**Background**

Builders of small robots and handling machines ask us for a compact synchronous servo motor that drives one axis directly, without gearing. We make motors and drives on our own lines, with our own toolroom. The motor joins a range whose drives and cable sets already exist. We expect to build 12,000 a year, and a longer, stronger motor should be able to follow without new tools for the main parts.

**Goals**

- 0.67 N m continuous at 1,500 rpm and 2 N m peak; mechanically safe to 6,600 rpm.
- Smooth running at low speed.
- Absolute position over many turns, known at switch-on. The drive reads a serial signal and holds the backup cell.
- Cable outlet that the fitter can turn through at least 270 degrees.
- Mass up to 1.2 kg.
- At most 95 mm behind the mounting face and 60 mm above the shaft axis, with the cable outlet facing the shaft end.
- Works cost up to EUR 150, encoder and connectors included.

**Constraints**

- Mounting: 60 mm square flange, 50 h7 pilot, four M5 screws on a 70 mm circle.
- Shaft end: 14 h6, 30 mm long, with a 5 mm key and an M5 centre thread.
- Shaft loads: 220 N radial, 15 mm ahead of the mounting face, and 45 N thrust either way, for 20,000 hours at 1,500 rpm.
- Supply: 80 V DC bus, 57 V at the motor. The insulation must also suit a 325 V bus.
- Cooling: no fan; bolted to an aluminium plate about 250 mm square. The drive reads the winding temperature and limits it to 110 °C.
- Air from -15 to 40 °C; protection IP54.
- The cable set ends in two size 15 round plugs: power with nine places, feedback with twelve.
- No holding brake.

# The design

**What the loads ask for**

With bearing centres 7.2 and 64.7 mm behind the mounting face, 220 N on the shaft end puts 220 × 22.2 / 57.5 = 85 N on the rear bearing and 305 N on the front one. Rated power is 0.67 × 157 = 105 W. The hard limits are heat without a fan and length behind the flange.

**1. Twelve short coils, each on its own tooth**

A distributed winding crosses neighbouring teeth and needs longer coil heads. Twelve teeth with eight poles let each coil stay on its tooth, and the heads stand only about 5.5 mm beyond the iron.

A one-piece stator would have to be wound through slot openings of 2.1 mm, with a lane left free for the needle. I split the ring into twelve teeth, wind each in the open and weld the ring afterwards. Each tooth carries 80 turns of 0.4 mm wire. The price is twelve joints to hold round.

The active part is 26 mm long with a 31 mm bore. Rated torque asks for a gap shear of 0.67 / (2π × 0.0155² × 0.026) = 17 kPa. At 21 mm it would be 21 kPa, by the estimate below too much in 40 °C air for a motor cooled through its flange. The shorter part would also need 92 turns, which take the same 6.1 m of wire a tooth.

**2. A yoke that saturates after the teeth**

With this slot and pole count the yoke carries a tooth's flux divided by √3. A 4.1 mm tooth therefore needs 4.1 / 1.73 = 2.37 mm of yoke. The joints have 2.47 mm, and 2.5 mm remains behind the groove in each tooth's back.

**3. Magnets in two rows, offset against cogging**

Twelve teeth and eight poles cog every 15 degrees. Two magnet rows offset by 7.5 degrees cancel the main part. That costs about 3% of the voltage, since cos(4 × 3.75°) = 0.97. One rotor sheet serves both rows: its ribs sit 3.75 degrees off its driving nose, so the second pack is simply turned over.

The sixteen NdFeB magnets are 2.8 mm thick in the middle. At 6,600 rpm each pulls outward with about 0.002 × 0.0135 × 691² = 13 N. The 0.15 mm glass band then sees 8 × 13 / (2π × 0.15 × 13) = 8 MPa. The running gap over the band is 0.35 mm, and the case fits use at most 0.075 mm of it.

**4. The front bearing locates, the rear one floats**

The front bearing is a sealed 15 × 32 × 9. A lip of the flange stands before its outer ring and a circlip behind it. The rear bearing, 10 × 26 × 8, slides in its pocket against two nested wave washers. They give 2 × 22 × (3.48 - 1.7) = 78 N and press the front bearing onto its lip. Inward thrust of 45 N doesn't lift it, even at the 59 N left by the worst tolerances.

With outward thrust the front bearing carries 305 N radial and about 125 N axial, equivalent to 0.56 × 305 + 1.75 × 125 = 390 N. At a catalogue capacity of about 5.6 kN, that gives (5,600 / 390)³ × 10⁶ / (60 × 1,500) = 32,900 hours.

**5. A case in four pieces, so that length is a saw cut**

A die-cast housing needs draft: one degree over 55 mm is 0.96 mm a side, to be bored away next to walls little more than 2 mm thick. An extruded 6063-T6 tube has no draft, and a longer motor only needs a longer cut. The rear shield also has one outline along its length and comes from an extrusion. The flange, with its hub, well and ribs, and the hollowed rear cover change section along the axis, so they are cast in A380.

Four M3 × 65 screws clamp flange, housing and shield. At 0.9 N m each gives about 0.9 / (0.2 × 0.003) = 1,500 N. The rear bearing's load bends the front joint with 85 × 0.057 = 4.8 N m, or 4.8 / (4 × 0.017) = 71 N a screw.

**6. The stator shrunk into the housing, for heat and torque**

The 54 mm stator goes into a 53.94 mm seat at 160 °C. Cold, it grips by 0.025 to 0.095 mm, and the housing's mean hoop stress is at most 69,000 × 0.095 / 54 = 121 MPa. At -15 °C it reaches 148 MPa, of the 170 at which 6063-T6 may yield. The thinnest walls and the pin's hole see more, which has to be worked out before release. Warmed by 50 K, the housing outgrows the iron by 54 × 11 × 10⁻⁶ × 50 = 0.03 mm. At the loose end of the tolerances, retaining compound and a 2 mm pin then hold the torque: 2 / 0.027 = 74 N, or 53 MPa on the pin's 0.7 mm reach.

**7. An encoder without bearings**

An encoder with its own bearings needs a coupling, and the length limit leaves the two only 3.3 mm more than a bearingless kit takes. I buy an inductive multi-turn kit, 37 mm across and 13 mm high, that uses the motor's bearings. The cost aim favours it too. A shim under its hub, picked by gauge, sets its gap.

**8. One turning outlet for two cables**

A bought twin connector takes both plugs and swivels through 300 degrees. It stands on a pad 34.5 mm above the axis. The phase and sensor leads run to a latched plug on the stator's ring board. The encoder's eight leads are clipped, then lie in a loop that gives slack for the swivel. An earth lead ends on the shield.

**Making the pieces at 12,000 a year**

- Stator and rotor sheets: stamped from 0.5 mm M400-50A with bonding varnish, and bonded into packs in the die.
- Flange and cover: die-cast with 0.5 mm stock on turned faces. The flange's spigot and bearing seat are turned in one chucking.
- Housing: sawn and faced; both registers and the stator seat bored in one chucking.
- Rear shield: sawn; spigot, bearing pocket and encoder pilot turned in one chucking.
- Shaft: C45, turned, milled, ground between centres.
- Coil caps: moulded in PA6-GF30 V0. Slot liners: polyester film, die-cut and folded hot.
- Ring board: FR4, etched and routed. Balance rings: turned aluminium.
- Bought: bearings, magnets, encoder, connector, pins, seals and screws.

**Assembly and service**

1. Fit liners, caps and terminals to each tooth, then wind it.
2. Close the twelve teeth on a mandrel, weld the joints, solder on the board, and trickle resin onto the coil heads.
3. Drop the stator into the hot housing from the rear.
4. Press rings and core packs onto the shaft; bond, band, magnetise and balance; press on the rear bearing.
5. Fit the front bearing, rotor and circlips to the flange.
6. Fit the shield with its washers, then guide the rotor in from the front. The 26 mm rear bearing passes the board's 28 mm bore.
7. Tighten the case screws, fit the connector, latch its plug and screw down the earth lead.
8. Shim and fit the encoder, then the cover.

The encoder can be changed with only the cover off. For new bearings the motor leaves the machine, and the encoder comes off before the rotor is drawn forward.

**Check against the brief**

- Rated torque: to be tested. I estimate 26.7 V per 1,000 rpm at 20 °C, so 0.44 N m/A and 1.52 A. About 53 V is needed warm, of 80 / √2 = 56.6 V.
- Winding temperature: not shown, and to be tested. Copper loses 3 × 1.52² × 3.36 × 1.32 = 30.7 W warm, at the current for cold magnets. Magnets 50 K warmer lose about 6%, so copper then loses 30.7 / 0.94² = 34.8 W. I estimate a rise of 62 K for 35.8 W, so the winding reaches 40 + 62 × 34.8 / 35.8 = 100 °C in 40 °C air, against 110. With a 21 mm active part copper would lose 40.5 W and the winding would reach 110 °C, and more as its resistance climbs. If the test fails, the active part must grow.
- Peak torque: not shown, and to be tested. I estimate 2.24 N m at 5.6 A with cold magnets, and about 2.24 × 0.94 = 2.11 N m with magnets 50 K warmer, only 5% above the 2 N m asked. A shortfall would call for more current or iron. The 21 mm active part with 92 turns would give only 1.96 N m then, since 80 × 26 / (92 × 21) = 1.077 is what the longer one gains per ampere.
- 6,600 rpm: to be spin-tested. An 80 V bus reaches only about 56.6 / 26.7 × 1,000 = 2,120 rpm unloaded.
- Smooth running: to be tested.
- Absolute position: met by the encoder and the drive's cell.
- Outlet: met, 300 degrees between its stops, of 270 asked. The slack of the leads at both ends is to be tested.
- Mass: met by estimate as drawn, 1.11 kg of 1.2.
- Length and height: met as drawn, 91.7 and 53.7 mm, against 95 and 60. Turned to the rear, the sockets reach 121 mm behind the face.
- Mounting and plugs: met, with a 60 mm flange, 50 h7 pilot, four 5.8 mm holes on 70 mm, and size 15 sockets of nine and twelve places. No brake is fitted.
- Shaft end: met, 14 h6 with a 5 mm key and an M5 centre thread. The 14 mm diameter runs the full 30 mm to the mounting face, where the shaft grows to 15 mm for the bearing. A flange 1.2 mm thinner, with the bearing that much further forward, would put this step before the face and leave a hub only 28.8 mm.
- Shaft loads and life: met by calculation for fatigue, 32,900 hours at the front bearing, or 29,700 at the washers' highest 88 N, for 20,000 asked. The shaft bends with at most 220 × 0.0222 = 4.9 N m, which would be 17 MPa at its 14.3 mm groove; even four times that at the notch is far below the 250 MPa or so that C45 endures. The life of the grease is to be tested.
- 325 V bus: missed on paper. The stator's plug and header are rated at 250 V and need the supplier's release or a replacement.
- Running at -15 °C: to be tested.
- IP54: to be tested. O-rings seal the case, but at the shaft only the bearing's own seal does. If it lets dust or water in, the flange must take a shaft seal.
- Longer version: met for stamping dies, moulds, castings and extrusions. Shaft, magnets, liners and case screws change.
- Cost: not costed; the parts and work must be priced against EUR 150 before release. The bearingless encoder, the extrusions and the shared rotor sheet serve it.

Two more trade-offs remain. The shield stands behind the M5 mounting screws, so they need an angled key from the side. The land behind the bore circlip is 2.2 mm instead of the standard 2.6; thrust loads it only above the washers' force, and 45 N stays below their least 59 N.

**Still to be settled: the stator's plug on a 325 V bus**

The model that follows still has the 250 V plug and header. They hold up release until the supplier clears them for 325 V or a replacement is found. A larger pair would also need a larger window in the shield, and the motor must stay within 95 mm and 1.2 kg with it.

design.py (build123d, millimetres) builds the pieces and their assembly, and ends with product, the parts list, where each made piece names the folder of its shop programs. Its other words: bodies: what moves as one, the first standing still; joins: how the copies of a body hold; joints: a tree, each at 0 in the pose drawn; holds_by: the pair that keeps a setting, or hand, or load; flexible: thin and springy; stops: copies that meet at the end of a range; cables: drawn only; order: each copy with the way it comes from, and how far; show: about six seconds of the product at work; stands: false if it is held, hung or bolted down; mounted: what a wall, door or bench holds; in_place: wound, tied or threaded where it sits; yearly: how many are made in a year; spec: the ratings, loads, sizes and flows of such a product; drives: what moves each axis; tolerances: datums, sizes and fits that matter, by piece. Part 1 of 2:

FILE: design.py
"""Synchronous servo motor, 60 mm flange: 3 phases, 8 poles, 12 wound teeth, 0.67 N m at 1500 rpm.

Round pieces are drawn about their own z, which points to the rear of the motor, with y up.
A station is a distance behind the flange's mounting face.
"""

import math

from build123d import *


# ---- Body
BODY_LENGTH = 91.7
BODY_WIDTH = 59
CORNER_CIRCLE = 69  # rounds the lower corners of the shield and all four of the cover
CASE_SCREW_X, CASE_SCREW_Y = 26.5, 17
M3_CLEAR, M3_CORE, M25_CORE = 3.4, 2.5, 2.05
SPIGOT_PLAY, COVER_PLAY = 0.01, 0.04  # the middle of h6 and of f7, in H7 bores
SPIGOT_LENGTH = 5
LEAD_IN, LEAD_IN_LENGTH = 0.4, 1  # on press seats, and on bores that an O-ring passes
CHAMFER = 0.5
EDGE_BREAK = 0.3
SEAL_CORD, SEAL_DEPTH, SEAL_WIDTH, SEAL_LAND = 1.5, 1.2, 2, 1.5  # O-ring grooves in the spigots
DOWEL_R, DOWEL_ANGLE, DOWEL_DEEP, DOWEL_PORT = 30.5, 60, 4, (3.7, 3.2)  # a pin clocks each shield; its port is a radial slot, so the spigot alone centres
DOWEL_D, DOWEL_LENGTH, DOWEL_WALL, DOWEL_SLOT = 3, 10, 0.6, 0.36  # ISO 8752 3 x 10; it enters before the spigot does
CAST_STOCK = 0.5
OUTER_DRAFT, INNER_DRAFT = 1.5, 3

# ---- Front flange, IEC 72-1: pilot 50 h7, four holes for M5 on a circle of 70
FLANGE_WIDTH, FLANGE_THICK, FLANGE_CORNER = 60, 7.7, 5
PILOT_D, PILOT_HIGH = 50, 2.5
PILOT_RELIEF_DEEP, PILOT_RELIEF_WIDE, PILOT_RELIEF_RAMP = 0.2, 0.9, 25  # after DIN 509 E, so that a sharp-edged mate seats flat
BOLT_CIRCLE, BOLT_HOLE = 70, 5.8
RECESS_D, RECESS_DRAFT = 35, 8
LIP_D, LIP_THICK = 24.5, 2.7  # holds the bearing far enough back for a full-length shaft end
SEAT_CORNER = 0.2  # between the bearing's seat and the lip; it clears the ring's own corner of 0.3 (ISO 582)
SCREW_POCKET, SCREW_POCKET_DEEP = 5.9, 4.6
HUB_D, HUB_END = 38, 15.2  # ends clear of the coil heads
WELL_D, WELL_FLOOR = 46, 3.7  # cored out between hub and spigot
RIB_COUNT, RIB_THICK, RIB_END, RIB_ROOT = 6, 2.4, 9.7, 0.6
CAST_RADIUS = 1

# ---- Bearings (bore, outside, width, outside of the inner ring) and their rings
FRONT_BEARING = (15, 32, 9, 20.4)  # 6002-2RS C3: 11 to 25 microns of play, of which its seats leave about 11, and 9 at -15 C
REAR_BEARING = (10, 26, 8, 15.1)  # 6000-2RS C3
BALL_TRACK = 2
SHAFT_CLIP_T, SHAFT_CLIP_GROOVE, SHAFT_CLIP_SLOT = 1, 14.3, 1.1  # DIN 471 15 x 1
SHAFT_CLIP_LUG, SHAFT_CLIP_BACK, SHAFT_CLIP_HOLE, SHAFT_CLIP_WIDE, SHAFT_CLIP_GAP = 3.6, 2.2, 1.7, 3.4, 2.2
SHAFT_CLIP_TURN = -17
BORE_CLIP_T, BORE_CLIP_GROOVE, BORE_CLIP_SLOT = 1.2, 33.7, 1.3  # DIN 472 32 x 1.2; its land is 2.2, not the standard's 2.6, for 45 N
BORE_CLIP_LUG, BORE_CLIP_BACK, BORE_CLIP_HOLE, BORE_CLIP_GAP = 5.4, 3.2, 2.5, 6.6
# Two nested wave washers, drawn at their working height, each 3.18 high when free and 22 N/mm, give 80 N; 59 to 88 N over all tolerances and warm, against 45 N of rated thrust
WAVE_OD, WAVE_ID, WAVE_T, WAVE_HIGH, WAVE_COUNT = 25.6, 21.4, 0.3, 1.4, 2

# ---- Housing
HOUSING_LENGTH = 55
RELIEF_X, RELIEF_Y, RELIEF_RADIUS, RELIEF_EDGE = 19, 20, 4.5, 2  # room for the heads of the mounting bolts
FRONT_REGISTER, REAR_REGISTER = 52, 54.5
STATOR_SHRINK = 0.06  # shrunk on at 160 C with retaining compound: 0.08 of play at least when hot, 0.025 to 0.095 tight when cold
SEAT_RELIEF_DEEP, SEAT_RELIEF_WIDE = 0.3, 1.5  # lets the sharp edge of the stack reach its shoulder
STATOR_PIN_D, STATOR_PIN_LENGTH, STATOR_PIN_IN, STATOR_PIN_ANGLE = 2, 3, 0.7, 180  # under the label; it runs in a tooth's groove and clocks the stator

# ---- Rear shield and cover
SHIELD_LENGTH, PAD_HEIGHT = 26, 34.5
SHIELD_RECESS_D, SHIELD_RECESS_DEEP = 49, 3
CHAMBER_D, CHAMBER_FLOOR = FRONT_REGISTER, 10
WINDOW_WIDE, WINDOW_HIGH, WINDOW_AT, WINDOW_CORNER = 15, 8, 20, 1.2  # for the stator's header and plug
LEAD_BORE, LEAD_BORE_DEEP = 15, 13.5  # both plugs and the earth lug pass through it
POWER_LEAD_D, SENSOR_LEAD_D, SIGNAL_LEAD_D, LEAD_BEND = 1.4, 0.8, 0.7, 6
LEAD_BOW = (11, -19)  # in the head the leads bow outward: slack for the swivel
CASE_TAP, M3_TAP, M25_TAP, TAP_RUNOUT = 8.5, 7, 6.5, 2  # thread depths, and the drill's lead
EARTH_R, EARTH_ANGLE, EARTH_LUG_TURN = 22, 155, -102
COVER_THICK = 3
COVER_SCREW_CIRCLE, COVER_SINK = 60, 6.9  # ISO 10642 M3
COVER_WELL_D = 46
PRY_D, PRY_DEEP, PRY_HIGH = 16, 2, 1  # notches for a blade above and below, outside the seal
LABEL_LENGTH, LABEL_HIGH, LABEL_CORNER, LABEL_THICK, LABEL_AT = 60, 25, 1.5, 0.1, 9.7

# ---- Stator, a tooth drawn with x outward
TEETH = 12
STATOR_D, STATOR_BORE = 54, 31  # the teeth are clamped on a ground mandrel and laser-welded along their joints: 54 within 0.02
SHEET, SHEETS, END_SHEETS = 0.5, 52, 4  # only the sheets at each end have holes for the caps, which would choke the tooth's flux
TOOTH_WIDE, TIP_WIDE, TIP_BACK, TIP_SLOPE, SLOT_FLOOR = 4.1, 6, 16.7, 25, 23.6  # the yoke behind the floor is deep enough to saturate later than the teeth
TONGUE, PUNCH_RADIUS = 0.6, 0.3
WELD_RELIEF_DEEP, WELD_RELIEF_WIDE = 0.1, 1.2  # keeps each bead below the outside diameter
BACK_GROOVE_WIDE, BACK_GROOVE_DEEP = STATOR_PIN_D + 0.1, STATOR_PIN_IN + 0.2  # for the winder's chuck, and for the pin in the housing
CAP_PEGS_AT, PEG_D, PEG_HOLE, PEG_LENGTH = (16.9, SLOT_FLOOR - 0.7), 1.1, 1.2, 1.5
LINER_THICK, LINER_BEND, LINER_TIP, LINER_FLAP_R, LINER_GAP, LINER_OVER = 0.2, 0.2, 1.9, 16.5, 0.04, 0.9
COIL_FROM, COIL_TO = TIP_BACK + LINER_THICK, SLOT_FLOOR - LINER_THICK  # 80 turns of 0.4 wire in layers, 0.84 ohm, drawn as one body with room for 92
WIRE_D, WIRE_BEND, WRAP_D, WRAP_HIGH = 0.45, 0.4, 2.2, 1.5  # over the enamel; each end is wrapped three times round its terminal and soldered
CAP_FOOT, SADDLE_HIGH, SADDLE_EDGE = 1.1, 1.8, 0.6  # the liners' ends reach under the cap
INNER_WALL_R, INNER_WALL_HIGH, INNER_WALL_WIDE = 15.8, 4.4, 7.6
OUTER_WALL_R, OUTER_WALL_HIGH, OUTER_WALL_WIDE = COIL_TO + 1.7, 6, 11.2
POST_R, POST_HIGH, POST_WIDE, BOARD_SEAT = 14.2, 5, 7, 7.5  # the rear cap's inner wall holds the terminals, its outer wall carries the board
GUIDE_WIDE, GUIDE_DEEP = 1, 0.6  # the start of the wire runs down in it, under all the layers
TERMINAL_X, TERMINAL_Y, TERMINAL_D, TERMINAL_LENGTH, TERMINAL_DEEP, TERMINAL_KNURL = 15.45, 2, 1, 8.5, 3, 0.1
MOULD_DRAFT = 0.75
BOARD_OD, BOARD_ID, BOARD_THICK, TERMINAL_HOLE = 52, 28, 1.6, 1.4  # the terminals' points find their holes from 0.5 off
SENSOR_R, SENSOR_ANGLE, SENSOR_D, SENSOR_FOOT, SENSOR_PITCH, SENSOR_LEG, SENSOR_HOLE = 21.2, 45, 2.6, 1.5, 1.6, 0.5, 0.8

# ---- The stator's header and plug, Nano-Fit with 5 places, drawn on the board with the latch toward -y; bought
HEADER_AT, HEADER_PLACES, HEADER_PITCH, HEADER_HOLE, HEADER_TAIL = 21.5, 5, 2.5, 1.2, 2.7
HEADER_WIDE, HEADER_THICK, HEADER_HIGH, HEADER_WALL, HEADER_FLOOR = 13.44, 3.48, 8.8, 0.5, 2
HEADER_PEG_AT, HEADER_PEG_HOLE = (-1.25, -1.34), 1.3
LATCH_ROOM_WIDE, LATCH_REACH, LATCH_WIDE, LATCH_THICK, LATCH_AT, LATCH_BARB = 5.2, 4.6, 3.6, 0.8, 6.5, 0.5
MATED_HIGH, MATING_PLAY = 15.6, 0.1

# ---- Rotor, 0.18 kg cm2
POLES, ROW_OFFSET = 8, 7.5
AIR_GAP, BAND_THICK = 0.35, 0.15  # 0.5 from magnet to iron
CORE_D, CORE_BORE, CORE_PRESS = 24.4, 16, 0.04
CORE_RIB_WIDE, CORE_RIB_HIGH, MAGNET_PLAY, MAGNET_EDGE = 0.9, 0.6, 0.05, 1.1
MAGNET_END_PLAY = 0.1  # the magnets still fit between the balance rings on a stack that is half a sheet short
NOSE_WIDE, NOSE_HIGH, NOSE_GROOVE, NOSE_GROOVE_DEEP = 2.9, 0.9, 3, 1.2
MARK_D, MARK_R = 1, 9.6  # two holes, under the middle of a pole, tell the sides of a pack apart
BALANCE_D, BALANCE_THICK = 26, 2.5  # the holes drilled in balancing are left off

# ---- Shaft: end 14 h6 x 30 to DIN 748, centre hole DIN 332-D M5, key DIN 6885-1 A
SHAFT_D, SHAFT_OUT, SHAFT_STEP = 14, 30, 0
CENTRE_SINK, CENTRE_CORE, CENTRE_TAP, CENTRE_DRILL = 7.6, 4.2, 12.5, 16
KEY_WIDE, KEY_LENGTH, KEY_DEEP, KEY_AT = 5, 20, 3, -15
KEYWAY = KEY_WIDE - 0.03  # 5 P9
UNDERCUT_DEEP = 0.2  # grinding reliefs at the shoulders of bearings and encoder, as wide as the circlip's groove
COLLAR_D, REAR_COLLAR_D, TAIL_D, STUB_D, STUB_LENGTH = 19, 13, 8, 6, 4.5
STUB_TAP, STUB_SINK = 6, 3.6

# ---- Encoder
ENCODER_D, ENCODER_HIGH, ENCODER_PILOT, ENCODER_PILOT_HIGH = 37, 13, 20, 1.5
ENCODER_SCREW_R, ENCODER_EAR = 16, 3
SCALE_D, SCALE_AT, SCALE_THICK, SCALE_HUB_D, SCALE_HUB_AT, SCALE_BORE_DEEP, SCALE_SCREW_AT = 24, 6, 1.5, 10, 1, 4.5, 6.7
SHIM_OD, SHIM = 12, 0.5  # DIN 988, picked by depth gauge from 0.3 to 0.8 in tenths: the hub then lies within 0.15 of its place, warm too, of 0.3 allowed
PLUG_WIDE, PLUG_HIGH, PLUG_THICK, PLUG_AT, PLUG_ANGLE = 9, 2, 3, 5.5, -60
CLIP_BORE, CLIP_WIDE, CLIP_T, CLIP_REACH = 2.6, 4.5, 0.4, 5.3  # a P-clip under one of the encoder's screws takes the pull of its leads
LOOP_R = 24  # between clip and swivel the leads lie in a loop, which gives 5 mm as the head turns

# ---- Twin connector, drawn upright on the middle of its foot
SWIVEL_AT = BODY_LENGTH - 17
FOOT_WIDTH, FOOT_HIGH, FOOT_SCREW_AT, FOOT_SEAT, FOOT_POCKET = 23, 5, 8.5, 2.5, 4.8
FOOT_NIB_D, FOOT_NIB_HIGH, FOOT_NIB_AT = 2.2, 1.5, 10.8
FOOT_BORE, FOOT_SEAL, FOOT_SEAL_CORD = 11.5, 17, 1
NECK_D, NECK_FROM, NECK_BEAD, STOP_FLOOR, STOP_ARC = 17, 2.6, 0.5, 1.5, 30  # a bead keeps the head in the foot
SWIVEL_RANGE = (-120, 180)
SOCKET_X, SOCKET_Z, SOCKET_MOUTH = 9.5, 9.8, -46.5
HEAD_FRONT, HEAD_HALF, HEAD_TOP_RADIUS, HEAD_REAR_R = -37, 9.4, 7.2, 9.5
HEAD_WAIST, HEAD_HEEL, HEAD_RAMP = -14, (13, 2), (-29, -16.5)
SEAM_AT, SEAM_ANGLE, SEAM_STEP, SEAM_BEAD = -16, 29, 0.5, 1
SHELL_D, SHELL_BORE, SHELL_LENGTH, SHELL_COLLAR, SHELL_END = 15.6, 14.6, 7, 18, 13
SHELL_PRESS = 0.04  # shell in the head, and insert in the shell
INSERT_FACE, INSERT_FLOOR, PIN_CIRCLE, PIN_TIP, PIN_END = 3, 8, 8.6, 4, 15
POWER_PIN_D, SIGNAL_PIN_D = 1, 0.6
POWER_PIN_ANGLES, AUXILIARY_PIN_ANGLES = (35, 90, 145), (200, 235, 270, 305, 340)

# ---- Stations and sizes that follow from the above
AXIS_HEIGHT = FLANGE_WIDTH / 2
STACK = SHEETS * SHEET
STACK_AT = 21.2
STACK_END = STACK_AT + STACK
SHIELD_AT = FLANGE_THICK + HOUSING_LENGTH
COVER_AT = SHIELD_AT + SHIELD_LENGTH
FRONT_BEARING_END = LIP_THICK + FRONT_BEARING[2]
REAR_BEARING_AT = SHIELD_AT - SPIGOT_LENGTH + SHIELD_RECESS_DEEP
REAR_BEARING_END = REAR_BEARING_AT + REAR_BEARING[2]
ENCODER_AT = SHIELD_AT + CHAMBER_FLOOR
STUB_AT = ENCODER_AT + SCALE_HUB_AT - SHIM
SHAFT_END = STUB_AT + STUB_LENGTH
CORE_SEAT_AT, CORE_SEAT_END = STACK_AT - BALANCE_THICK, STACK_END + BALANCE_THICK + 1
BOARD_AT = STACK_END + BOARD_SEAT
BOARD_END = BOARD_AT + BOARD_THICK
STATOR_PIN_AT = STACK_END - 1.5
WAVE_ROOM = WAVE_HIGH + (WAVE_COUNT - 1) * WAVE_T
STATOR_SEAT = STATOR_D - STATOR_SHRINK
CROWN_R = STATOR_BORE / 2 - AIR_GAP - BAND_THICK
TOOTH_ANGLES = [k * 360 / TEETH for k in range(TEETH)]
CASE_SCREWS = [(sx * CASE_SCREW_X, sy * CASE_SCREW_Y) for sx, sy in ((1, 1), (-1, 1), (-1, -1), (1, -1))]
FOOT_SCREWS = [(sx * FOOT_SCREW_AT, sy * FOOT_SCREW_AT) for sx, sy in ((1, 1), (-1, 1), (-1, -1), (1, -1))]
ENCODER_SCREWS = [(ENCODER_SCREW_R, 0), (-ENCODER_SCREW_R, 0)]
BELOW = (Align.CENTER, Align.CENTER, Align.MAX)
ABOVE = (Align.CENTER, Align.CENTER, Align.MIN)


def tan(degrees):
    return math.tan(math.radians(degrees))


def polar(radius, degrees):
    return radius * math.cos(math.radians(degrees)), radius * math.sin(math.radians(degrees))


BOLT_HOLES = [polar(BOLT_CIRCLE / 2, 45 + 90 * k) for k in range(4)]
COVER_SCREWS = [polar(COVER_SCREW_CIRCLE / 2, 45 + 90 * k) for k in range(4)]
EARTH_SCREW = polar(EARTH_R, EARTH_ANGLE)
DOWEL = polar(DOWEL_R, DOWEL_ANGLE)
TERMINALS = [(TERMINAL_X, -TERMINAL_Y), (TERMINAL_X, TERMINAL_Y)]  # start and finish of a coil
HEADER_PINS = [((k - (HEADER_PLACES - 1) / 2) * HEADER_PITCH, 0) for k in range(HEADER_PLACES)]  # U, V, W and the temperature sensor
SENSOR_LEGS = [(SENSOR_R + side * SENSOR_PITCH / 2, 0) for side in (-1, 1)]
POWER_PINS = [(0, 0)] + [polar(PIN_CIRCLE / 2, a) for a in POWER_PIN_ANGLES]
AUXILIARY_PINS = [polar(PIN_CIRCLE / 2, a) for a in AUXILIARY_PIN_ANGLES]
FEEDBACK_PINS = [polar(PIN_CIRCLE / 2, 15 + 30 * k) for k in range(12)]


def half_section(points, rounded=(), radius=CAST_RADIUS):
    """The half section of a round piece through points (diameter, z); the corners listed in rounded get the radius."""
    with BuildSketch(Plane.XZ) as section:
        Polygon(*[(d / 2, z) for d, z in points], align=None)
        if rounded:
            fillet([section.vertices().sort_by_distance((points[k][0] / 2, points[k][1], 0))[0] for k in rounded], radius)
    return section.sketch


def drilled(core, depth, thread, tap):
    """The half section of a blind tapped hole that enters at z = 0 toward -z."""
    return half_section([(0, 0), (thread, 0), (thread, -tap), (core, -tap), (core, -depth), (0, -depth - core / 2 / tan(59))])


def spigot(bore, root, way, play=SPIGOT_PLAY):
    """(diameter, z) along a spigot with its O-ring groove, from its root on a face to its tip."""
    d, floor = bore - play, bore - 2 * SEAL_DEPTH
    steps = [(d, 0), (d, SEAL_LAND), (floor, SEAL_LAND), (floor, SEAL_LAND + SEAL_WIDTH), (d, SEAL_LAND + SEAL_WIDTH),
             (d, SPIGOT_LENGTH - CHAMFER), (d - 2 * EDGE_BREAK, SPIGOT_LENGTH)]
    return [(dia, root + way * z) for dia, z in steps]


def tapped_hole(thread, tap):
    with BuildPart() as hole:
        revolve(drilled({3: M3_CORE, 2.5: M25_CORE}[thread], tap + TAP_RUNOUT, thread, tap), Axis.Z)
    return hole.part


def dowel_hole():
    with BuildPart() as hole:
        revolve(half_section([(0, 0), (DOWEL_D, 0), (DOWEL_D, -DOWEL_DEEP), (0, -DOWEL_DEEP - DOWEL_D / 2 / tan(70))]), Axis.Z)
    return hole.part


# ---------------------------------------------------------------- case


def flange_casting():
    """The die casting, parted at the back of its plate, with stock on all faces that are turned."""
    face, back, nose = -CAST_STOCK, FLANGE_THICK + CAST_STOCK, -PILOT_HIGH - CAST_STOCK
    tip, flare, more = FLANGE_THICK + SPIGOT_LENGTH + CAST_STOCK, 2 * tan(INNER_DRAFT), 2 * CAST_STOCK
    with BuildPart() as casting:
        with BuildSketch(Plane.XY.offset(back)):
            RectangleRounded(FLANGE_WIDTH, FLANGE_WIDTH, FLANGE_CORNER)
        extrude(amount=face - back, taper=OUTER_DRAFT)
        revolve(half_section([(0, nose), (PILOT_D + more, nose), (PILOT_D + more + flare * (face - nose), face), (0, face)]), Axis.Z)
        revolve(half_section([(0, back), (FRONT_REGISTER + more + flare * (tip - back), back), (FRONT_REGISTER + more, tip), (0, tip)]), Axis.Z)
        fillet([e for e in casting.edges().filter_by(GeomType.CIRCLE) if e.is_closed and face - 0.01 < e.center().Z < back + 0.01], 0.8)
        revolve(half_section([(HUB_D, tip), (WELL_D, tip), (WELL_D - flare * (tip - WELL_FLOOR), WELL_FLOOR),
                              (HUB_D + flare * (tip - WELL_FLOOR), WELL_FLOOR)], rounded=(2, 3)), Axis.Z, mode=Mode.SUBTRACT)
        revolve(half_section([(0, tip), (HUB_D, tip), (HUB_D - flare * (HUB_END + CAST_STOCK - tip), HUB_END + CAST_STOCK), (0, HUB_END + CAST_STOCK)]), Axis.Z)
        with BuildSketch(Plane.XY.offset(WELL_FLOOR)):
            with PolarLocations((HUB_D + WELL_D) / 4, RIB_COUNT):
                Rectangle((WELL_D - HUB_D) / 2 + 1, RIB_THICK)
        extrude(amount=RIB_END - WELL_FLOOR, taper=INNER_DRAFT)
        fillet([e for e in casting.edges(Select.LAST) if e.length < RIB_END and WELL_FLOOR - 0.01 < e.center().Z < RIB_END + 0.01], RIB_ROOT)
        lip, bore, waist = LIP_D - more, FRONT_BEARING[1] - CAST_STOCK, LIP_THICK + CAST_STOCK
        revolve(half_section([(0, nose), (RECESS_D + 2 * CAST_STOCK * tan(RECESS_DRAFT), nose), (RECESS_D - 2 * PILOT_HIGH * tan(RECESS_DRAFT), 0), (lip, 0),
                              (lip - flare * waist, waist), (bore - flare * (HUB_END + CAST_STOCK - waist), waist), (bore, HUB_END + CAST_STOCK), (0, HUB_END + CAST_STOCK)],
                             rounded=(2, 5), radius=0.8), Axis.Z, mode=Mode.SUBTRACT)
        with BuildSketch(Plane.XY.offset(SCREW_POCKET_DEEP)):
            with Locations(*[(x + math.copysign(SCREW_POCKET / 2, x), y) for x, y in CASE_SCREWS]):
                SlotCenterToCenter(SCREW_POCKET, SCREW_POCKET)
        extrude(amount=face - SCREW_POCKET_DEEP, taper=-INNER_DRAFT, mode=Mode.SUBTRACT)
        with Locations(*[(x, y, face) for x, y in BOLT_HOLES]):
            Cone((BOLT_HOLE - CAST_STOCK) / 2, (BOLT_HOLE - CAST_STOCK - flare * (back - face)) / 2, back - face, align=ABOVE, mode=Mode.SUBTRACT)
    return casting.part


FLANGE_FRONT = [(PILOT_D - 2 * CHAMFER, -PILOT_HIGH), (PILOT_D, CHAMFER - PILOT_HIGH), (PILOT_D, 0)]
PILOT_RELIEF = [(PILOT_D, -PILOT_RELIEF_WIDE), (PILOT_D - 2 * PILOT_RELIEF_DEEP, PILOT_RELIEF_DEEP / tan(PILOT_RELIEF_RAMP) - PILOT_RELIEF_WIDE), (PILOT_D - 2 * PILOT_RELIEF_DEEP, 0)]
FLANGE_BORE = [(FRONT_BEARING[1] + 2 * CHAMFER, HUB_END), (FRONT_BEARING[1], HUB_END - CHAMFER), (FRONT_BEARING[1], LIP_THICK), (LIP_D, LIP_THICK), (LIP_D, -CHAMFER)]


def make_front_flange():
    far, tip = 2 * FLANGE_WIDTH, FLANGE_THICK + SPIGOT_LENGTH
    between, for_dowel = (HUB_D + WELL_D) / 2, dowel_hole()
    with BuildPart() as flange:
        add(flange_casting())
        revolve(half_section([(0, -PILOT_HIGH), *FLANGE_FRONT[:-1], *PILOT_RELIEF, (far, 0), (far, -2 * PILOT_HIGH), (0, -2 * PILOT_HIGH)]), Axis.Z, mode=Mode.SUBTRACT)
        revolve(half_section([(far, FLANGE_THICK), *spigot(FRONT_REGISTER, FLANGE_THICK, 1), (between, tip), (between, HUB_END), (0, HUB_END),
                              (0, HUB_END + 1), (far, HUB_END + 1)]), Axis.Z, mode=Mode.SUBTRACT)
        revolve(half_section([(0, HUB_END), *FLANGE_BORE, (0, -CHAMFER)], rounded=(3,), radius=SEAT_CORNER), Axis.Z, mode=Mode.SUBTRACT)
        with Locations((0, 0, FRONT_BEARING_END)):
            Cylinder(BORE_CLIP_GROOVE / 2, BORE_CLIP_SLOT, align=ABOVE, mode=Mode.SUBTRACT)
        with Locations(*BOLT_HOLES):
            Hole(BOLT_HOLE / 2)
        with Locations(*CASE_SCREWS):
            Hole(M3_CLEAR / 2)
        with Locations((*DOWEL, FLANGE_THICK)):
            add(for_dowel, mode=Mode.SUBTRACT)
    return flange.part


def housing_outline():
    with BuildSketch() as outline:
        Rectangle(BODY_WIDTH, BODY_WIDTH)
        with GridLocations(2 * RELIEF_X + BODY_WIDTH, 2 * RELIEF_Y + BODY_WIDTH, 2, 2):
            RectangleRounded(BODY_WIDTH, BODY_WIDTH, RELIEF_RADIUS, mode=Mode.SUBTRACT)
        fillet([v for v in outline.vertices() if max(abs(v.X), abs(v.Y)) > BODY_WIDTH / 2 - 0.01], RELIEF_EDGE)
    return outline.sketch


def dowel_port():
    with BuildSketch() as port:
        with PolarLocations(DOWEL_R, 1, DOWEL_ANGLE):
            SlotOverall(*DOWEL_PORT)
    return port.sketch


HOUSING_SHOULDER, HOUSING_SEAT_END = STACK_AT - FLANGE_THICK, STACK_END - FLANGE_THICK + 0.5
HOUSING_BORE = [(REAR_REGISTER + 2 * LEAD_IN, HOUSING_LENGTH), (REAR_REGISTER, HOUSING_LENGTH - LEAD_IN_LENGTH), (REAR_REGISTER, HOUSING_SEAT_END + LEAD_IN_LENGTH),
                (STATOR_SEAT, HOUSING_SEAT_END), (STATOR_SEAT, HOUSING_SHOULDER), (FRONT_REGISTER, HOUSING_SHOULDER), (FRONT_REGISTER, LEAD_IN_LENGTH), (FRONT_REGISTER + 2 * LEAD_IN, 0)]
STATOR_PIN_FACE = Plane((*polar(BODY_WIDTH / 2, STATOR_PIN_ANGLE), STATOR_PIN_AT - FLANGE_THICK), x_dir=(0, 0, 1), z_dir=(*polar(1, STATOR_PIN_ANGLE), 0))


def make_housing():
    with BuildPart() as housing:
        extrude(housing_outline(), amount=HOUSING_LENGTH)
        revolve(half_section([(0, HOUSING_LENGTH), *HOUSING_BORE, (0, 0)]), Axis.Z, mode=Mode.SUBTRACT)
        with Locations((0, 0, HOUSING_SHOULDER)):
            Cylinder(STATOR_SEAT / 2 + SEAT_RELIEF_DEEP, SEAT_RELIEF_WIDE, align=ABOVE, mode=Mode.SUBTRACT)
        with Locations(*CASE_SCREWS):
            Hole(M3_CLEAR / 2)
        extrude(dowel_port(), amount=HOUSING_LENGTH, mode=Mode.SUBTRACT)
        with Locations(STATOR_PIN_FACE):
            Cylinder(STATOR_PIN_D / 2, 2 * STATOR_PIN_LENGTH, align=BELOW, mode=Mode.SUBTRACT)
    return housing.part


def shield_outline():
    with BuildSketch() as outline:
        Circle(CORNER_CIRCLE / 2)
        Rectangle(BODY_WIDTH, BODY_WIDTH, mode=Mode.INTERSECT)
        Rectangle(BODY_WIDTH, PAD_HEIGHT, align=(Align.CENTER, Align.MIN))
        fillet(outline.vertices().group_by(Axis.Y)[-1], 0.5)
    return outline.sketch


def plug_window():
    with BuildSketch() as window:
        with Locations((0, WINDOW_AT)):
            RectangleRounded(WINDOW_WIDE, WINDOW_HIGH, WINDOW_CORNER)
    return window.sketch


SHIELD_RECESS_FLOOR, SHIELD_POCKET_FLOOR = SHIELD_RECESS_DEEP - SPIGOT_LENGTH, REAR_BEARING_END + WAVE_ROOM - SHIELD_AT
SHIELD_FRONT_BORE = [(SHIELD_RECESS_D, -SPIGOT_LENGTH), (SHIELD_RECESS_D, SHIELD_RECESS_FLOOR), (REAR_BEARING[1] + 2 * CHAMFER, SHIELD_RECESS_FLOOR),
                     (REAR_BEARING[1], SHIELD_RECESS_FLOOR + CHAMFER), (REAR_BEARING[1], SHIELD_POCKET_FLOOR), (ENCODER_PILOT, SHIELD_POCKET_FLOOR)]
SHIELD_REAR_BORE = [(CHAMBER_D + 2 * LEAD_IN, SHIELD_LENGTH), (CHAMBER_D, SHIELD_LENGTH - LEAD_IN_LENGTH), (CHAMBER_D, CHAMBER_FLOOR),
                    (ENCODER_PILOT + 2 * EDGE_BREAK, CHAMBER_FLOOR), (ENCODER_PILOT, CHAMBER_FLOOR - EDGE_BREAK)]
PAD = Plane((0, PAD_HEIGHT, SWIVEL_AT - SHIELD_AT), x_dir=(-1, 0, 0), z_dir=(0, 1, 0))


def make_rear_shield():
    m3_long, m3, m25, for_dowel = tapped_hole(3, CASE_TAP), tapped_hole(3, M3_TAP), tapped_hole(2.5, M25_TAP), dowel_hole()
    with BuildPart() as shield:
        extrude(shield_outline(), amount=SHIELD_LENGTH)
        revolve(half_section([(0, 0), *spigot(REAR_REGISTER, 0, -1), (0, -SPIGOT_LENGTH)]), Axis.Z)
        revolve(half_section([(0, -SPIGOT_LENGTH), *SHIELD_FRONT_BORE, *SHIELD_REAR_BORE[::-1], (0, SHIELD_LENGTH)]), Axis.Z, mode=Mode.SUBTRACT)
        extrude(plug_window(), amount=SHIELD_LENGTH, both=True, mode=Mode.SUBTRACT)
        with Locations(*[Location((x, y, 0), (180, 0, 0)) for x, y in CASE_SCREWS]):
            add(m3_long, mode=Mode.SUBTRACT)
        with Locations(Location((*DOWEL, 0), (180, 0, 0))):
            add(for_dowel, mode=Mode.SUBTRACT)
        with Locations(*[(x, y, SHIELD_LENGTH) for x, y in COVER_SCREWS], (*EARTH_SCREW, CHAMBER_FLOOR)):
            add(m3, mode=Mode.SUBTRACT)
        with Locations(*[(x, y, CHAMBER_FLOOR) for x, y in ENCODER_SCREWS]):
            add(m25, mode=Mode.SUBTRACT)
        with Locations(PAD):
            Cylinder(LEAD_BORE / 2, LEAD_BORE_DEEP, align=BELOW, mode=Mode.SUBTRACT)
            with Locations((0, 0, -CHAMFER)):
                Cone(LEAD_BORE / 2, LEAD_BORE / 2 + CHAMFER, CHAMFER, align=ABOVE, mode=Mode.SUBTRACT)
            with Locations(*FOOT_SCREWS):
                add(m25, mode=Mode.SUBTRACT)
    return shield.part


def cover_casting():
    """The die casting, parted at its seat, with stock on seat and spigot."""
    tip, flare = -SPIGOT_LENGTH - CAST_STOCK, 2 * tan(INNER_DRAFT)
    with BuildPart() as casting:
        with BuildSketch(Plane.XY.offset(-CAST_STOCK)) as outline:
            Circle(CORNER_CIRCLE / 2)
            Rectangle(BODY_WIDTH, BODY_WIDTH, mode=Mode.INTERSECT)
            fillet(outline.vertices(), 3)
        extrude(amount=COVER_THICK + CAST_STOCK, taper=OUTER_DRAFT)
        chamfer(casting.edges().group_by(Axis.Z)[-1], CHAMFER)
        revolve(half_section([(0, -CAST_STOCK), (CHAMBER_D + 2 * CAST_STOCK + flare * SPIGOT_LENGTH, -CAST_STOCK), (CHAMBER_D + 2 * CAST_STOCK, tip), (0, tip)]), Axis.Z)
        fillet([e for e in casting.edges().filter_by(GeomType.CIRCLE) if e.is_closed and e.center().Z > tip + 1], 0.8)
        revolve(half_section([(0, tip), (COVER_WELL_D, tip), (COVER_WELL_D + flare * tip, 0), (0, 0)], rounded=(2,)), Axis.Z, mode=Mode.SUBTRACT)
    return casting.part


PRY_NOTCHES = [(0, side * (BODY_WIDTH / 2 - PRY_DEEP + PRY_D / 2)) for side in (1, -1)]


def make_rear_cover():
    far = 2 * BODY_WIDTH
    with BuildPart() as cover:
        add(cover_casting())
        revolve(half_section([(far, 0), *spigot(CHAMBER_D, 0, -1, COVER_PLAY), (0, -SPIGOT_LENGTH), (0, -2 * SPIGOT_LENGTH), (far, -2 * SPIGOT_LENGTH)]), Axis.Z, mode=Mode.SUBTRACT)
        with Locations(*[(x, y, COVER_THICK) for x, y in COVER_SCREWS]):
            CounterSinkHole(M3_CLEAR / 2, COVER_SINK / 2, counter_sink_angle=90)
        with Locations(*PRY_NOTCHES):
            Cylinder(PRY_D / 2, PRY_HIGH, align=ABOVE, mode=Mode.SUBTRACT)
    return cover.part


def make_rating_label():
    with BuildPart() as label:
        with BuildSketch():
            RectangleRounded(LABEL_LENGTH, LABEL_HIGH, LABEL_CORNER)
        extrude(amount=LABEL_THICK)
    return label.part


# ---------------------------------------------------------------- stator


def tooth_outline():
    """One of twelve segments: a tongue on one joint lies in the groove of the next."""
    half, outer, inner = 180 / TEETH, STATOR_D / 2, STATOR_BORE / 2
    heel = SLOT_FLOOR / math.cos(math.radians(half))
    tip_edge = TIP_BACK - (TIP_WIDE - TOOTH_WIDE) / 2 * tan(TIP_SLOPE)
    tip_face = math.sqrt(inner**2 - (TIP_WIDE / 2) ** 2)
    joint, back = (heel + outer) / 2, half - math.degrees(WELD_RELIEF_WIDE / 2 / outer)
    with BuildSketch() as outline:
        with BuildLine():
            ThreePointArc(polar(outer, -back), (outer, 0), polar(outer, back))
            ThreePointArc((tip_face, -TIP_WIDE / 2), (inner, 0), (tip_face, TIP_WIDE / 2))
            for side in (1, -1):
                Polyline(polar(outer, side * back), polar(outer - WELD_RELIEF_DEEP, side * half), polar(joint, side * half + math.degrees(TONGUE / joint)), polar(heel, side * half),
                         (SLOT_FLOOR, side * TOOTH_WIDE / 2), (TIP_BACK, side * TOOTH_WIDE / 2), (tip_edge, side * TIP_WIDE / 2), (tip_face, side * TIP_WIDE / 2))
        make_face()
        fillet([v for v in outline.vertices() if abs(abs(v.Y) - TOOTH_WIDE / 2) < 0.01], PUNCH_RADIUS)
        with Locations((outer, 0)):
            RectangleRounded(2 * BACK_GROOVE_DEEP, BACK_GROOVE_WIDE, PUNCH_RADIUS, mode=Mode.SUBTRACT)
    return outline.sketch


def make_stator_lamination():
    with BuildPart() as lamination:
        extrude(tooth_outline(), amount=SHEET, dir=(0, 0, 1))
    return lamination.part


def make_stator_end_lamination():
    with BuildPart() as lamination:
        add(make_stator_lamination())
        with Locations(*[(x, 0) for x in CAP_PEGS_AT]):
            Hole(PEG_HOLE / 2)
    return lamination.part


def liner_corners(inset):
    """Along a face of the liner, inset from the iron: the lip behind the tip, the flank, the yoke, and the flap on the slot's middle."""
    half, side = 180 / TEETH, LINER_GAP / 2 + inset
    flank, floor = TOOTH_WIDE / 2 + inset, SLOT_FLOOR - inset
    lip = Vector(TIP_BACK, TOOTH_WIDE / 2) + Vector(inset, LINER_TIP).rotate(Axis.Z, TIP_SLOPE)
    flap = Vector(LINER_FLAP_R, -side).rotate(Axis.Z, half)
    return [lip, Vector(TIP_BACK + inset * tan((90 - TIP_SLOPE) / 2), flank), Vector(floor, flank), Vector(floor, floor * tan(half) - side / math.cos(math.radians(half))), flap]


def make_slot_liner():
    """Shuts one side of a coil in. Its creased flap is held open by the winder and then closes over the coil, so two films lie between the phases and none of the yoke is bare to the wire."""
    outside, inside = liner_corners(0), liner_corners(LINER_THICK)
    with BuildPart() as liner:
        with BuildSketch():
            with BuildLine():
                FilletPolyline(*outside, radius=LINER_BEND + LINER_THICK)
                FilletPolyline(*inside, radius=LINER_BEND)
                for end in (0, -1):
                    Line(outside[end], inside[end])
            make_face()
        extrude(amount=STACK / 2 + LINER_OVER, both=True)
    return liner.part


SADDLE_WIDE = TOOTH_WIDE + 2 * LINER_THICK


def cap_body(inner_r, inner_high, inner_wide, outer_high):
    """A saddle for the coil head between two walls, on a foot with two pegs."""
    with BuildPart() as cap:
        with BuildSketch(Plane.YZ.offset(COIL_FROM - CHAMFER)) as saddle:
            with Locations((0, CAP_FOOT)):
                Rectangle(SADDLE_WIDE, SADDLE_HIGH - CAP_FOOT, align=(Align.CENTER, Align.MIN))
            fillet(saddle.vertices().group_by(Axis.Y)[-1], SADDLE_EDGE)
        extrude(amount=COIL_TO - COIL_FROM + 2 * CHAMFER)
        with BuildSketch(Plane.XY.offset(CAP_FOOT)):
            with Locations((COIL_FROM, 0)):
                Rectangle(COIL_FROM / 2, inner_wide, align=(Align.MAX, Align.CENTER))
            Circle(inner_r, mode=Mode.SUBTRACT)
        extrude(amount=inner_high - CAP_FOOT, taper=MOULD_DRAFT)
        with BuildSketch(Plane.XY.offset(CAP_FOOT)):
            with Locations((COIL_TO, 0)):
                Rectangle(COIL_TO / 2, OUTER_WALL_WIDE, align=(Align.MIN, Align.CENTER))
            Circle(OUTER_WALL_R, mode=Mode.INTERSECT)
        extrude(amount=outer_high - CAP_FOOT, taper=MOULD_DRAFT)
        with Locations(((INNER_WALL_R + OUTER_WALL_R) / 2 - 0.05, 0)):
            Box(OUTER_WALL_R - INNER_WALL_R - 0.3, TOOTH_WIDE - 0.2, CAP_FOOT, align=ABOVE)  # the foot on the tooth
        with Locations(*[(x, 0) for x in CAP_PEGS_AT]):
            Cylinder(PEG_D / 2, PEG_LENGTH, align=BELOW)
        chamfer(cap.edges().group_by(Axis.Z)[0], 0.15)
    return cap.part


def make_end_cap():
    """At the front, where the rotor comes in."""
    return cap_body(INNER_WALL_R, INNER_WALL_HIGH, INNER_WALL_WIDE, OUTER_WALL_HIGH)


def make_terminal_cap():
    """At the rear; the winder ties the wire's start and finish to its two terminals."""
    body = cap_body(POST_R, POST_HIGH, POST_WIDE, BOARD_SEAT)
    with BuildPart() as cap:
        add(body)
        with Locations(*[(x, y, POST_HIGH) for x, y in TERMINALS]):
            Cylinder(TERMINAL_D / 2, TERMINAL_DEEP, align=BELOW, mode=Mode.SUBTRACT)
        with BuildSketch(Plane.XY.offset(SADDLE_HIGH)):
            with Locations((COIL_FROM, 0)):
                Rectangle(2 * GUIDE_DEEP, GUIDE_WIDE)
        extrude(amount=POST_HIGH, taper=-MOULD_DRAFT, mode=Mode.SUBTRACT)
    return cap.part


def make_terminal_pin():
    """Knurled where it sits in the cap, and pointed for the board."""
    knurl, point = TERMINAL_D + TERMINAL_KNURL, 0.4 * TERMINAL_D
    with BuildPart() as pin:
        revolve(half_section([(0, 0), (TERMINAL_D - EDGE_BREAK, 0), (knurl, EDGE_BREAK), (knurl, TERMINAL_DEEP), (TERMINAL_D, TERMINAL_DEEP),
                              (TERMINAL_D, TERMINAL_LENGTH - TERMINAL_D / 2), (point, TERMINAL_LENGTH), (0, TERMINAL_LENGTH)]), Axis.Z)
    return pin.part


def coil_body():
    """The winding about the middle of its tooth; it gains layers outward, as the slot widens."""
    fold = liner_corners(LINER_THICK)[3]
    with BuildPart() as body:
        for x, less in ((COIL_FROM, 0), (COIL_TO - WIRE_D / 2, 0), (COIL_TO, WIRE_D / 2)):
            build = fold.Y - (fold.X - x) * tan(180 / TEETH) - SADDLE_WIDE / 2 - less
            with BuildSketch(Plane.YZ.offset(x)):
                RectangleRounded(SADDLE_WIDE + 2 * build, STACK + 2 * (SADDLE_HIGH + build), SADDLE_EDGE + build)
        loft(ruled=True)
    return body.part


def make_coil():
    body, top = coil_body(), STACK / 2
    wrap_at = top + POST_HIGH + 0.1
    beside, level, guide = TERMINAL_X + (TERMINAL_D + WRAP_D) / 4, wrap_at + WIRE_BEND, COIL_FROM - GUIDE_DEEP / 2
    first_layer, middle = top + SADDLE_HIGH + WIRE_BEND, (COIL_FROM + COIL_TO) / 2
    start = [(beside, -TERMINAL_Y, level), (guide, 0, level), (guide, 0, first_layer), (COIL_FROM + 1, 0, first_layer)]
    finish = [(beside, TERMINAL_Y, level), (COIL_FROM + 1, TERMINAL_Y, level), (middle + 1, TERMINAL_Y / 2, level - 1)]
    with BuildPart() as coil:
        add(body)
        for x, more in ((COIL_FROM - 1, 0), (COIL_TO - WIRE_D / 2, 0), (COIL_TO + WIRE_D / 2, WIRE_D)):
            with BuildSketch(Plane.YZ.offset(x)):
                RectangleRounded(SADDLE_WIDE + more, STACK + 2 * SADDLE_HIGH + more, SADDLE_EDGE + more / 2)
        loft(ruled=True, mode=Mode.SUBTRACT)
        for way in (start, finish):
            with BuildLine() as path:
                FilletPolyline(*way, radius=WIRE_BEND)
            with BuildSketch(Plane(way[0], z_dir=Vector(way[1]) - Vector(way[0]))):
                Circle(WIRE_D / 2)
            sweep(path=path.wire())
        with BuildSketch(Plane.XY.offset(wrap_at)):
            with Locations(*TERMINALS):
                Circle(WRAP_D / 2)
                Circle(TERMINAL_D / 2, mode=Mode.SUBTRACT)
        extrude(amount=WRAP_HIGH)
    return coil.part


def make_connection_board():
    with BuildPart() as board:
        with BuildSketch():
            Circle(BOARD_OD / 2)
            Circle(BOARD_ID / 2, mode=Mode.SUBTRACT)
            with PolarLocations(0, TEETH):
                with Locations(*TERMINALS):
                    Circle(TERMINAL_HOLE / 2, mode=Mode.SUBTRACT)
            with Locations((0, HEADER_AT)):
                with Locations(*HEADER_PINS):
                    Circle(HEADER_HOLE / 2, mode=Mode.SUBTRACT)
                with Locations(HEADER_PEG_AT):
                    Circle(HEADER_PEG_HOLE / 2, mode=Mode.SUBTRACT)
            with PolarLocations(0, 1, SENSOR_ANGLE):
                with Locations(*SENSOR_LEGS):
                    Circle(SENSOR_HOLE / 2, mode=Mode.SUBTRACT)
        extrude(amount=BOARD_THICK)
    return board.part


def make_temperature_sensor():
    """The sleeved sensor hangs from the board by its legs, its tip bedded in resin between two coil heads; z = 0 is the end of the stack."""
    coil = coil_body()
    with BuildPart() as sensor:
        with Locations((SENSOR_R, 0, SENSOR_FOOT)):
            Cylinder(SENSOR_D / 2, BOARD_SEAT - SENSOR_FOOT, align=ABOVE)
        with Locations(*[(x, y, BOARD_SEAT) for x, y in SENSOR_LEGS]):
            Cylinder(SENSOR_LEG / 2, BOARD_THICK + 1, align=ABOVE)
        with Locations(*[Location((0, 0, -STACK / 2), side * 180 / TEETH) for side in (1, -1)]):
            add(coil, mode=Mode.SUBTRACT)
    return sensor.part


def make_stator_header():
    """Its shroud takes the plug one way round only; the latch catches in the window of its pocket."""
    pocket = LATCH_REACH - HEADER_THICK / 2
    with BuildPart() as header:
        Box(HEADER_WIDE, HEADER_THICK, HEADER_HIGH, align=ABOVE)
        with Locations((0, -(LATCH_REACH + HEADER_THICK / 2) / 2)):
            Box(LATCH_ROOM_WIDE, pocket, HEADER_HIGH, align=ABOVE)
        with BuildSketch(Plane.XY.offset(HEADER_FLOOR)):
            Rectangle(HEADER_WIDE - 2 * HEADER_WALL, HEADER_THICK - 2 * HEADER_WALL)
            with Locations((0, -HEADER_THICK / 2)):
                Rectangle(LATCH_ROOM_WIDE - 2 * HEADER_WALL, pocket - HEADER_WALL, align=(Align.CENTER, Align.MAX))
        extrude(amount=HEADER_HIGH, mode=Mode.SUBTRACT)
        with Locations((0, -LATCH_REACH, LATCH_AT + MATING_PLAY)):
            Box(LATCH_WIDE + 2 * MATING_PLAY, pocket, LATCH_AT / 2, align=BELOW, mode=Mode.SUBTRACT)
        with Locations(*HEADER_PINS):
            Cylinder((HEADER_HOLE - 2 * MATING_PLAY) / 2, HEADER_TAIL, align=BELOW)
        with Locations((*HEADER_PEG_AT, HEADER_FLOOR / 2)):
            Cylinder((HEADER_PEG_HOLE - MATING_PLAY) / 2, HEADER_FLOOR / 2 + BOARD_THICK, align=BELOW)
    return header.part

def make_stator_plug():
    """Drawn mated, without its crimp contacts"""
    face = HEADER_WALL + MATING_PLAY - LATCH_REACH
    back, tip, root = face + LATCH_THICK, LATCH_AT - 2, MATED_HIGH - 1.5
    with BuildPart() as plug:
        with Locations((0, 0, HEADER_HIGH)):
            Box(HEADER_WIDE - 2 * HEADER_WALL - MATING_PLAY, HEADER_THICK - 2 * HEADER_WALL - MATING_PLAY, HEADER_HIGH - HEADER_FLOOR - MATING_PLAY, align=BELOW)
            chamfer(plug.edges().group_by(Axis.Z)[0], EDGE_BREAK)
            Box(HEADER_WIDE - HEADER_WALL, HEADER_THICK, MATED_HIGH - HEADER_HIGH, align=ABOVE)
        with BuildSketch(Plane.YZ):
            Polygon((0, MATED_HIGH), (face, MATED_HIGH), (face, LATCH_AT), (face - LATCH_BARB, LATCH_AT), (face - LATCH_BARB, LATCH_AT - EDGE_BREAK), (face, tip),
                    (back, tip), (back, root), (0, root), align=None)
        extrude(amount=LATCH_WIDE / 2, both=True)
        with Locations(*[(x, y, MATED_HIGH) for x, y in HEADER_PINS]):
            Cylinder(POWER_LEAD_D / 2 + MATING_PLAY, 1, align=BELOW, mode=Mode.SUBTRACT)
    return plug.part


# ---------------------------------------------------------------- rotor

SHAFT_FRONT = [(SHAFT_D - 2 * CHAMFER, -SHAFT_OUT), (SHAFT_D, CHAMFER - SHAFT_OUT), (SHAFT_D, SHAFT_STEP),
               (FRONT_BEARING[0], SHAFT_STEP + CHAMFER), (FRONT_BEARING[0], FRONT_BEARING_END), (COLLAR_D - 2 * EDGE_BREAK, FRONT_BEARING_END), (COLLAR_D, FRONT_BEARING_END + EDGE_BREAK)]
CORE_SEAT = CORE_BORE + CORE_PRESS
SHAFT_REAR = [(STUB_D - 2 * EDGE_BREAK, SHAFT_END), (STUB_D, SHAFT_END - EDGE_BREAK), (STUB_D, STUB_AT), (TAIL_D, STUB_AT), (TAIL_D, REAR_BEARING_END + CHAMFER),
              (REAR_BEARING[0] - 2 * CHAMFER, REAR_BEARING_END + CHAMFER), (REAR_BEARING[0], REAR_BEARING_END), (REAR_BEARING[0], REAR_BEARING_AT), (REAR_COLLAR_D, REAR_BEARING_AT),
              (REAR_COLLAR_D, CORE_SEAT_END), (CORE_SEAT - 2 * LEAD_IN, CORE_SEAT_END), (CORE_SEAT, CORE_SEAT_END - LEAD_IN_LENGTH), (CORE_SEAT, CORE_SEAT_AT), (COLLAR_D, CORE_SEAT_AT)]
CLIP_GROOVE = (SHAFT_CLIP_GROOVE, LIP_THICK - SHAFT_CLIP_SLOT)  # floor diameter, station of the front flank
FRONT_UNDERCUT = (FRONT_BEARING[0] - 2 * UNDERCUT_DEEP, FRONT_BEARING_END - SHAFT_CLIP_SLOT)
REAR_UNDERCUT = (REAR_BEARING[0] - 2 * UNDERCUT_DEEP, REAR_BEARING_AT)
STUB_UNDERCUT = (STUB_D - 2 * UNDERCUT_DEEP, STUB_AT)
NOSE_GROOVE_ENDS = (STACK_AT - 0.5, CORE_SEAT_END + 1)


def make_shaft():
    with BuildPart() as shaft:
        revolve(half_section([(0, -SHAFT_OUT), *SHAFT_FRONT, *SHAFT_REAR[::-1], (0, SHAFT_END)]), Axis.Z)
        for d, z in (CLIP_GROOVE, FRONT_UNDERCUT, REAR_UNDERCUT, STUB_UNDERCUT):
            revolve(half_section([(d, z), (COLLAR_D, z), (COLLAR_D, z + SHAFT_CLIP_SLOT), (d, z + SHAFT_CLIP_SLOT)]), Axis.Z, mode=Mode.SUBTRACT)
        with BuildPart(mode=Mode.PRIVATE) as centre:
            revolve(drilled(CENTRE_CORE, CENTRE_DRILL, 5, CENTRE_TAP), Axis.Z)
            revolve(half_section([(0, 0), (CENTRE_SINK, 0), (0, -CENTRE_SINK / 2 / tan(30))]), Axis.Z)
        with Locations(Location((0, 0, -SHAFT_OUT), (180, 0, 0))):
            add(centre.part, mode=Mode.SUBTRACT)
        with Locations((0, 0, SHAFT_END)):
            add(tapped_hole(3, STUB_TAP), mode=Mode.SUBTRACT)
            Cone(0, STUB_SINK / 2, STUB_SINK / 2 / tan(30), align=BELOW, mode=Mode.SUBTRACT)  # the rear centre for grinding
        with BuildSketch(Plane.YZ.offset(SHAFT_D / 2 - KEY_DEEP)):
            with Locations((0, KEY_AT)):
                SlotOverall(KEY_LENGTH, KEYWAY, rotation=90)
        with BuildSketch(Plane.YZ.offset(CORE_BORE / 2 - NOSE_GROOVE_DEEP)):
            with Locations((0, sum(NOSE_GROOVE_ENDS) / 2)):
                SlotCenterToCenter(NOSE_GROOVE_ENDS[1] - NOSE_GROOVE_ENDS[0], NOSE_GROOVE, rotation=90)
        extrude(amount=KEY_DEEP + 1, mode=Mode.SUBTRACT)
    return shaft.part


def make_key():
    with BuildPart() as key:
        with BuildSketch():
            SlotOverall(KEY_LENGTH, KEY_WIDE)
        extrude(amount=KEY_WIDE)
        chamfer(key.edges().group_by(Axis.Z)[0] + key.edges().group_by(Axis.Z)[-1], EDGE_BREAK)
    return key.part


def core_outline():
    """The ribs lie half the row offset off the nose, so that the rear of the core's two packs, turned over, gives the offset."""
    with BuildSketch() as outline:
        Circle(CORE_D / 2)
        with PolarLocations(CORE_D / 2, POLES, ROW_OFFSET / 2):
            RectangleRounded(2 * CORE_RIB_HIGH, CORE_RIB_WIDE, 0.25)
    return outline.sketch


def core_bore():
    with BuildSketch() as bore:
        Circle(CORE_BORE / 2)
        with Locations((CORE_BORE / 2, 0)):
            RectangleRounded(2 * NOSE_HIGH, NOSE_WIDE, PUNCH_RADIUS, mode=Mode.SUBTRACT)
    return bore.sketch


CORE_MARKS = [polar(MARK_R, ROW_OFFSET / 2 + 180 / POLES + a) for a in (90, 270)]


def make_rotor_lamination():
    with BuildPart() as lamination:
        extrude(core_outline(), amount=SHEET)
        extrude(core_bore(), amount=SHEET, mode=Mode.SUBTRACT)
        with Locations(*CORE_MARKS):
            Hole(MARK_D / 2)
    return lamination.part


MAGNET_ARC = 180 / POLES - math.degrees((CORE_RIB_WIDE / 2 + MAGNET_PLAY) / (CORE_D / 2))
# North and south alternate round each row; the rotor is magnetised when it is banded.
MAGNET_ROWS = [(STACK_AT, 180 / POLES + ROW_OFFSET / 2), (STACK_AT + STACK / 2, 180 / POLES - ROW_OFFSET / 2)]  # station, angle of the first pole


def make_magnet():
    seat, edge = CORE_D / 2, CORE_D / 2 + MAGNET_EDGE
    with BuildPart() as magnet:
        with BuildSketch():
            with BuildLine():
                ThreePointArc(polar(seat, -MAGNET_ARC), (seat, 0), polar(seat, MAGNET_ARC))
                ThreePointArc(polar(edge, -MAGNET_ARC), (CROWN_R, 0), polar(edge, MAGNET_ARC))
                for side in (1, -1):
                    Line(polar(seat, side * MAGNET_ARC), polar(edge, side * MAGNET_ARC))
            make_face()
        extrude(amount=STACK / 2 - 2 * MAGNET_END_PLAY, dir=(0, 0, 1))
    return magnet.part


def make_magnet_band():
    """Glass roving over the crowns; its resin fills the valleys between them."""
    edge, pitch = CORE_D / 2 + MAGNET_EDGE, 360 / POLES
    with BuildPart() as band:
        Cylinder(CROWN_R + BAND_THICK, STACK, align=ABOVE)
        for station, first in MAGNET_ROWS:
            with BuildSketch(Plane.XY.offset(station - STACK_AT)):
                with BuildLine():
                    for a in [first + k * pitch for k in range(POLES)]:
                        ThreePointArc(polar(edge, a - MAGNET_ARC), polar(CROWN_R, a), polar(edge, a + MAGNET_ARC))
                        Line(polar(edge, a + MAGNET_ARC), polar(edge, a + pitch - MAGNET_ARC))
                make_face()
            extrude(amount=STACK / 2, dir=(0, 0, 1), mode=Mode.SUBTRACT)
    return band.part


def make_balance_ring():
    with BuildPart() as ring:
        with BuildSketch():
            Circle(BALANCE_D / 2)
            Circle(CORE_BORE / 2, mode=Mode.SUBTRACT)
        extrude(amount=BALANCE_THICK)
        chamfer(ring.edges().filter_by(GeomType.CIRCLE), EDGE_BREAK)
    return ring.part


# ---------------------------------------------------------------- bought parts


def make_inner_ring(bearing):
    bore, _, width, shoulder = bearing
    with BuildPart() as ring:
        Cylinder(shoulder / 2, width, align=ABOVE)
        Hole(bore / 2)
        chamfer([e for e in ring.edges().filter_by(GeomType.CIRCLE) if e.radius < bore / 2 + 0.01], EDGE_BREAK)
        with Locations((0, 0, width / 2)):
            Torus(shoulder / 2 + BALL_TRACK / 2, BALL_TRACK + 0.02, mode=Mode.SUBTRACT)  # the raceway
    return ring.part


def make_outer_ring(bearing):
    """The outer ring with its two seals, which lie below its faces, and the track of its balls."""
    _, outside, width, shoulder = bearing
    lip, rim, sunk = shoulder + 0.1, outside - 4.4, 0.3
    with BuildPart() as ring:
        revolve(half_section([(lip, sunk), (rim, sunk), (rim, 0), (outside - 2 * EDGE_BREAK, 0), (outside, EDGE_BREAK), (outside, width - EDGE_BREAK),
                              (outside - 2 * EDGE_BREAK, width), (rim, width), (rim, width - sunk), (lip, width - sunk)]), Axis.Z)
        with Locations((0, 0, width / 2)):
            Torus(shoulder / 2 + BALL_TRACK / 2, BALL_TRACK)
    return ring.part


def make_shaft_circlip():
    inner, across = SHAFT_CLIP_GROOVE / 2, (SHAFT_CLIP_GAP + SHAFT_CLIP_WIDE) / 2
    with BuildPart() as ring:
        with BuildSketch() as flat:
            with Locations((0, 0.2 * SHAFT_CLIP_BACK)):
                Circle(inner + 0.8 * SHAFT_CLIP_BACK)  # off centre: the ring thins toward its lugs
            with Locations((-across, -0.6 * inner), (across, -0.6 * inner)):
                Rectangle(SHAFT_CLIP_WIDE, inner + SHAFT_CLIP_LUG, align=(Align.CENTER, Align.MAX))
            Circle(inner + SHAFT_CLIP_LUG, mode=Mode.INTERSECT)
            Circle(inner, mode=Mode.SUBTRACT)
            Rectangle(SHAFT_CLIP_GAP, inner + 2 * SHAFT_CLIP_LUG, align=(Align.CENTER, Align.MAX), mode=Mode.SUBTRACT)
            fillet(flat.vertices(), 0.15 * SHAFT_CLIP_BACK)
            down = math.sqrt((inner + SHAFT_CLIP_LUG - SHAFT_CLIP_HOLE) ** 2 - across**2)
            with Locations((-across, -down), (across, -down)):
                Circle(SHAFT_CLIP_HOLE / 2, mode=Mode.SUBTRACT)
        extrude(amount=SHAFT_CLIP_T)
    return ring.part
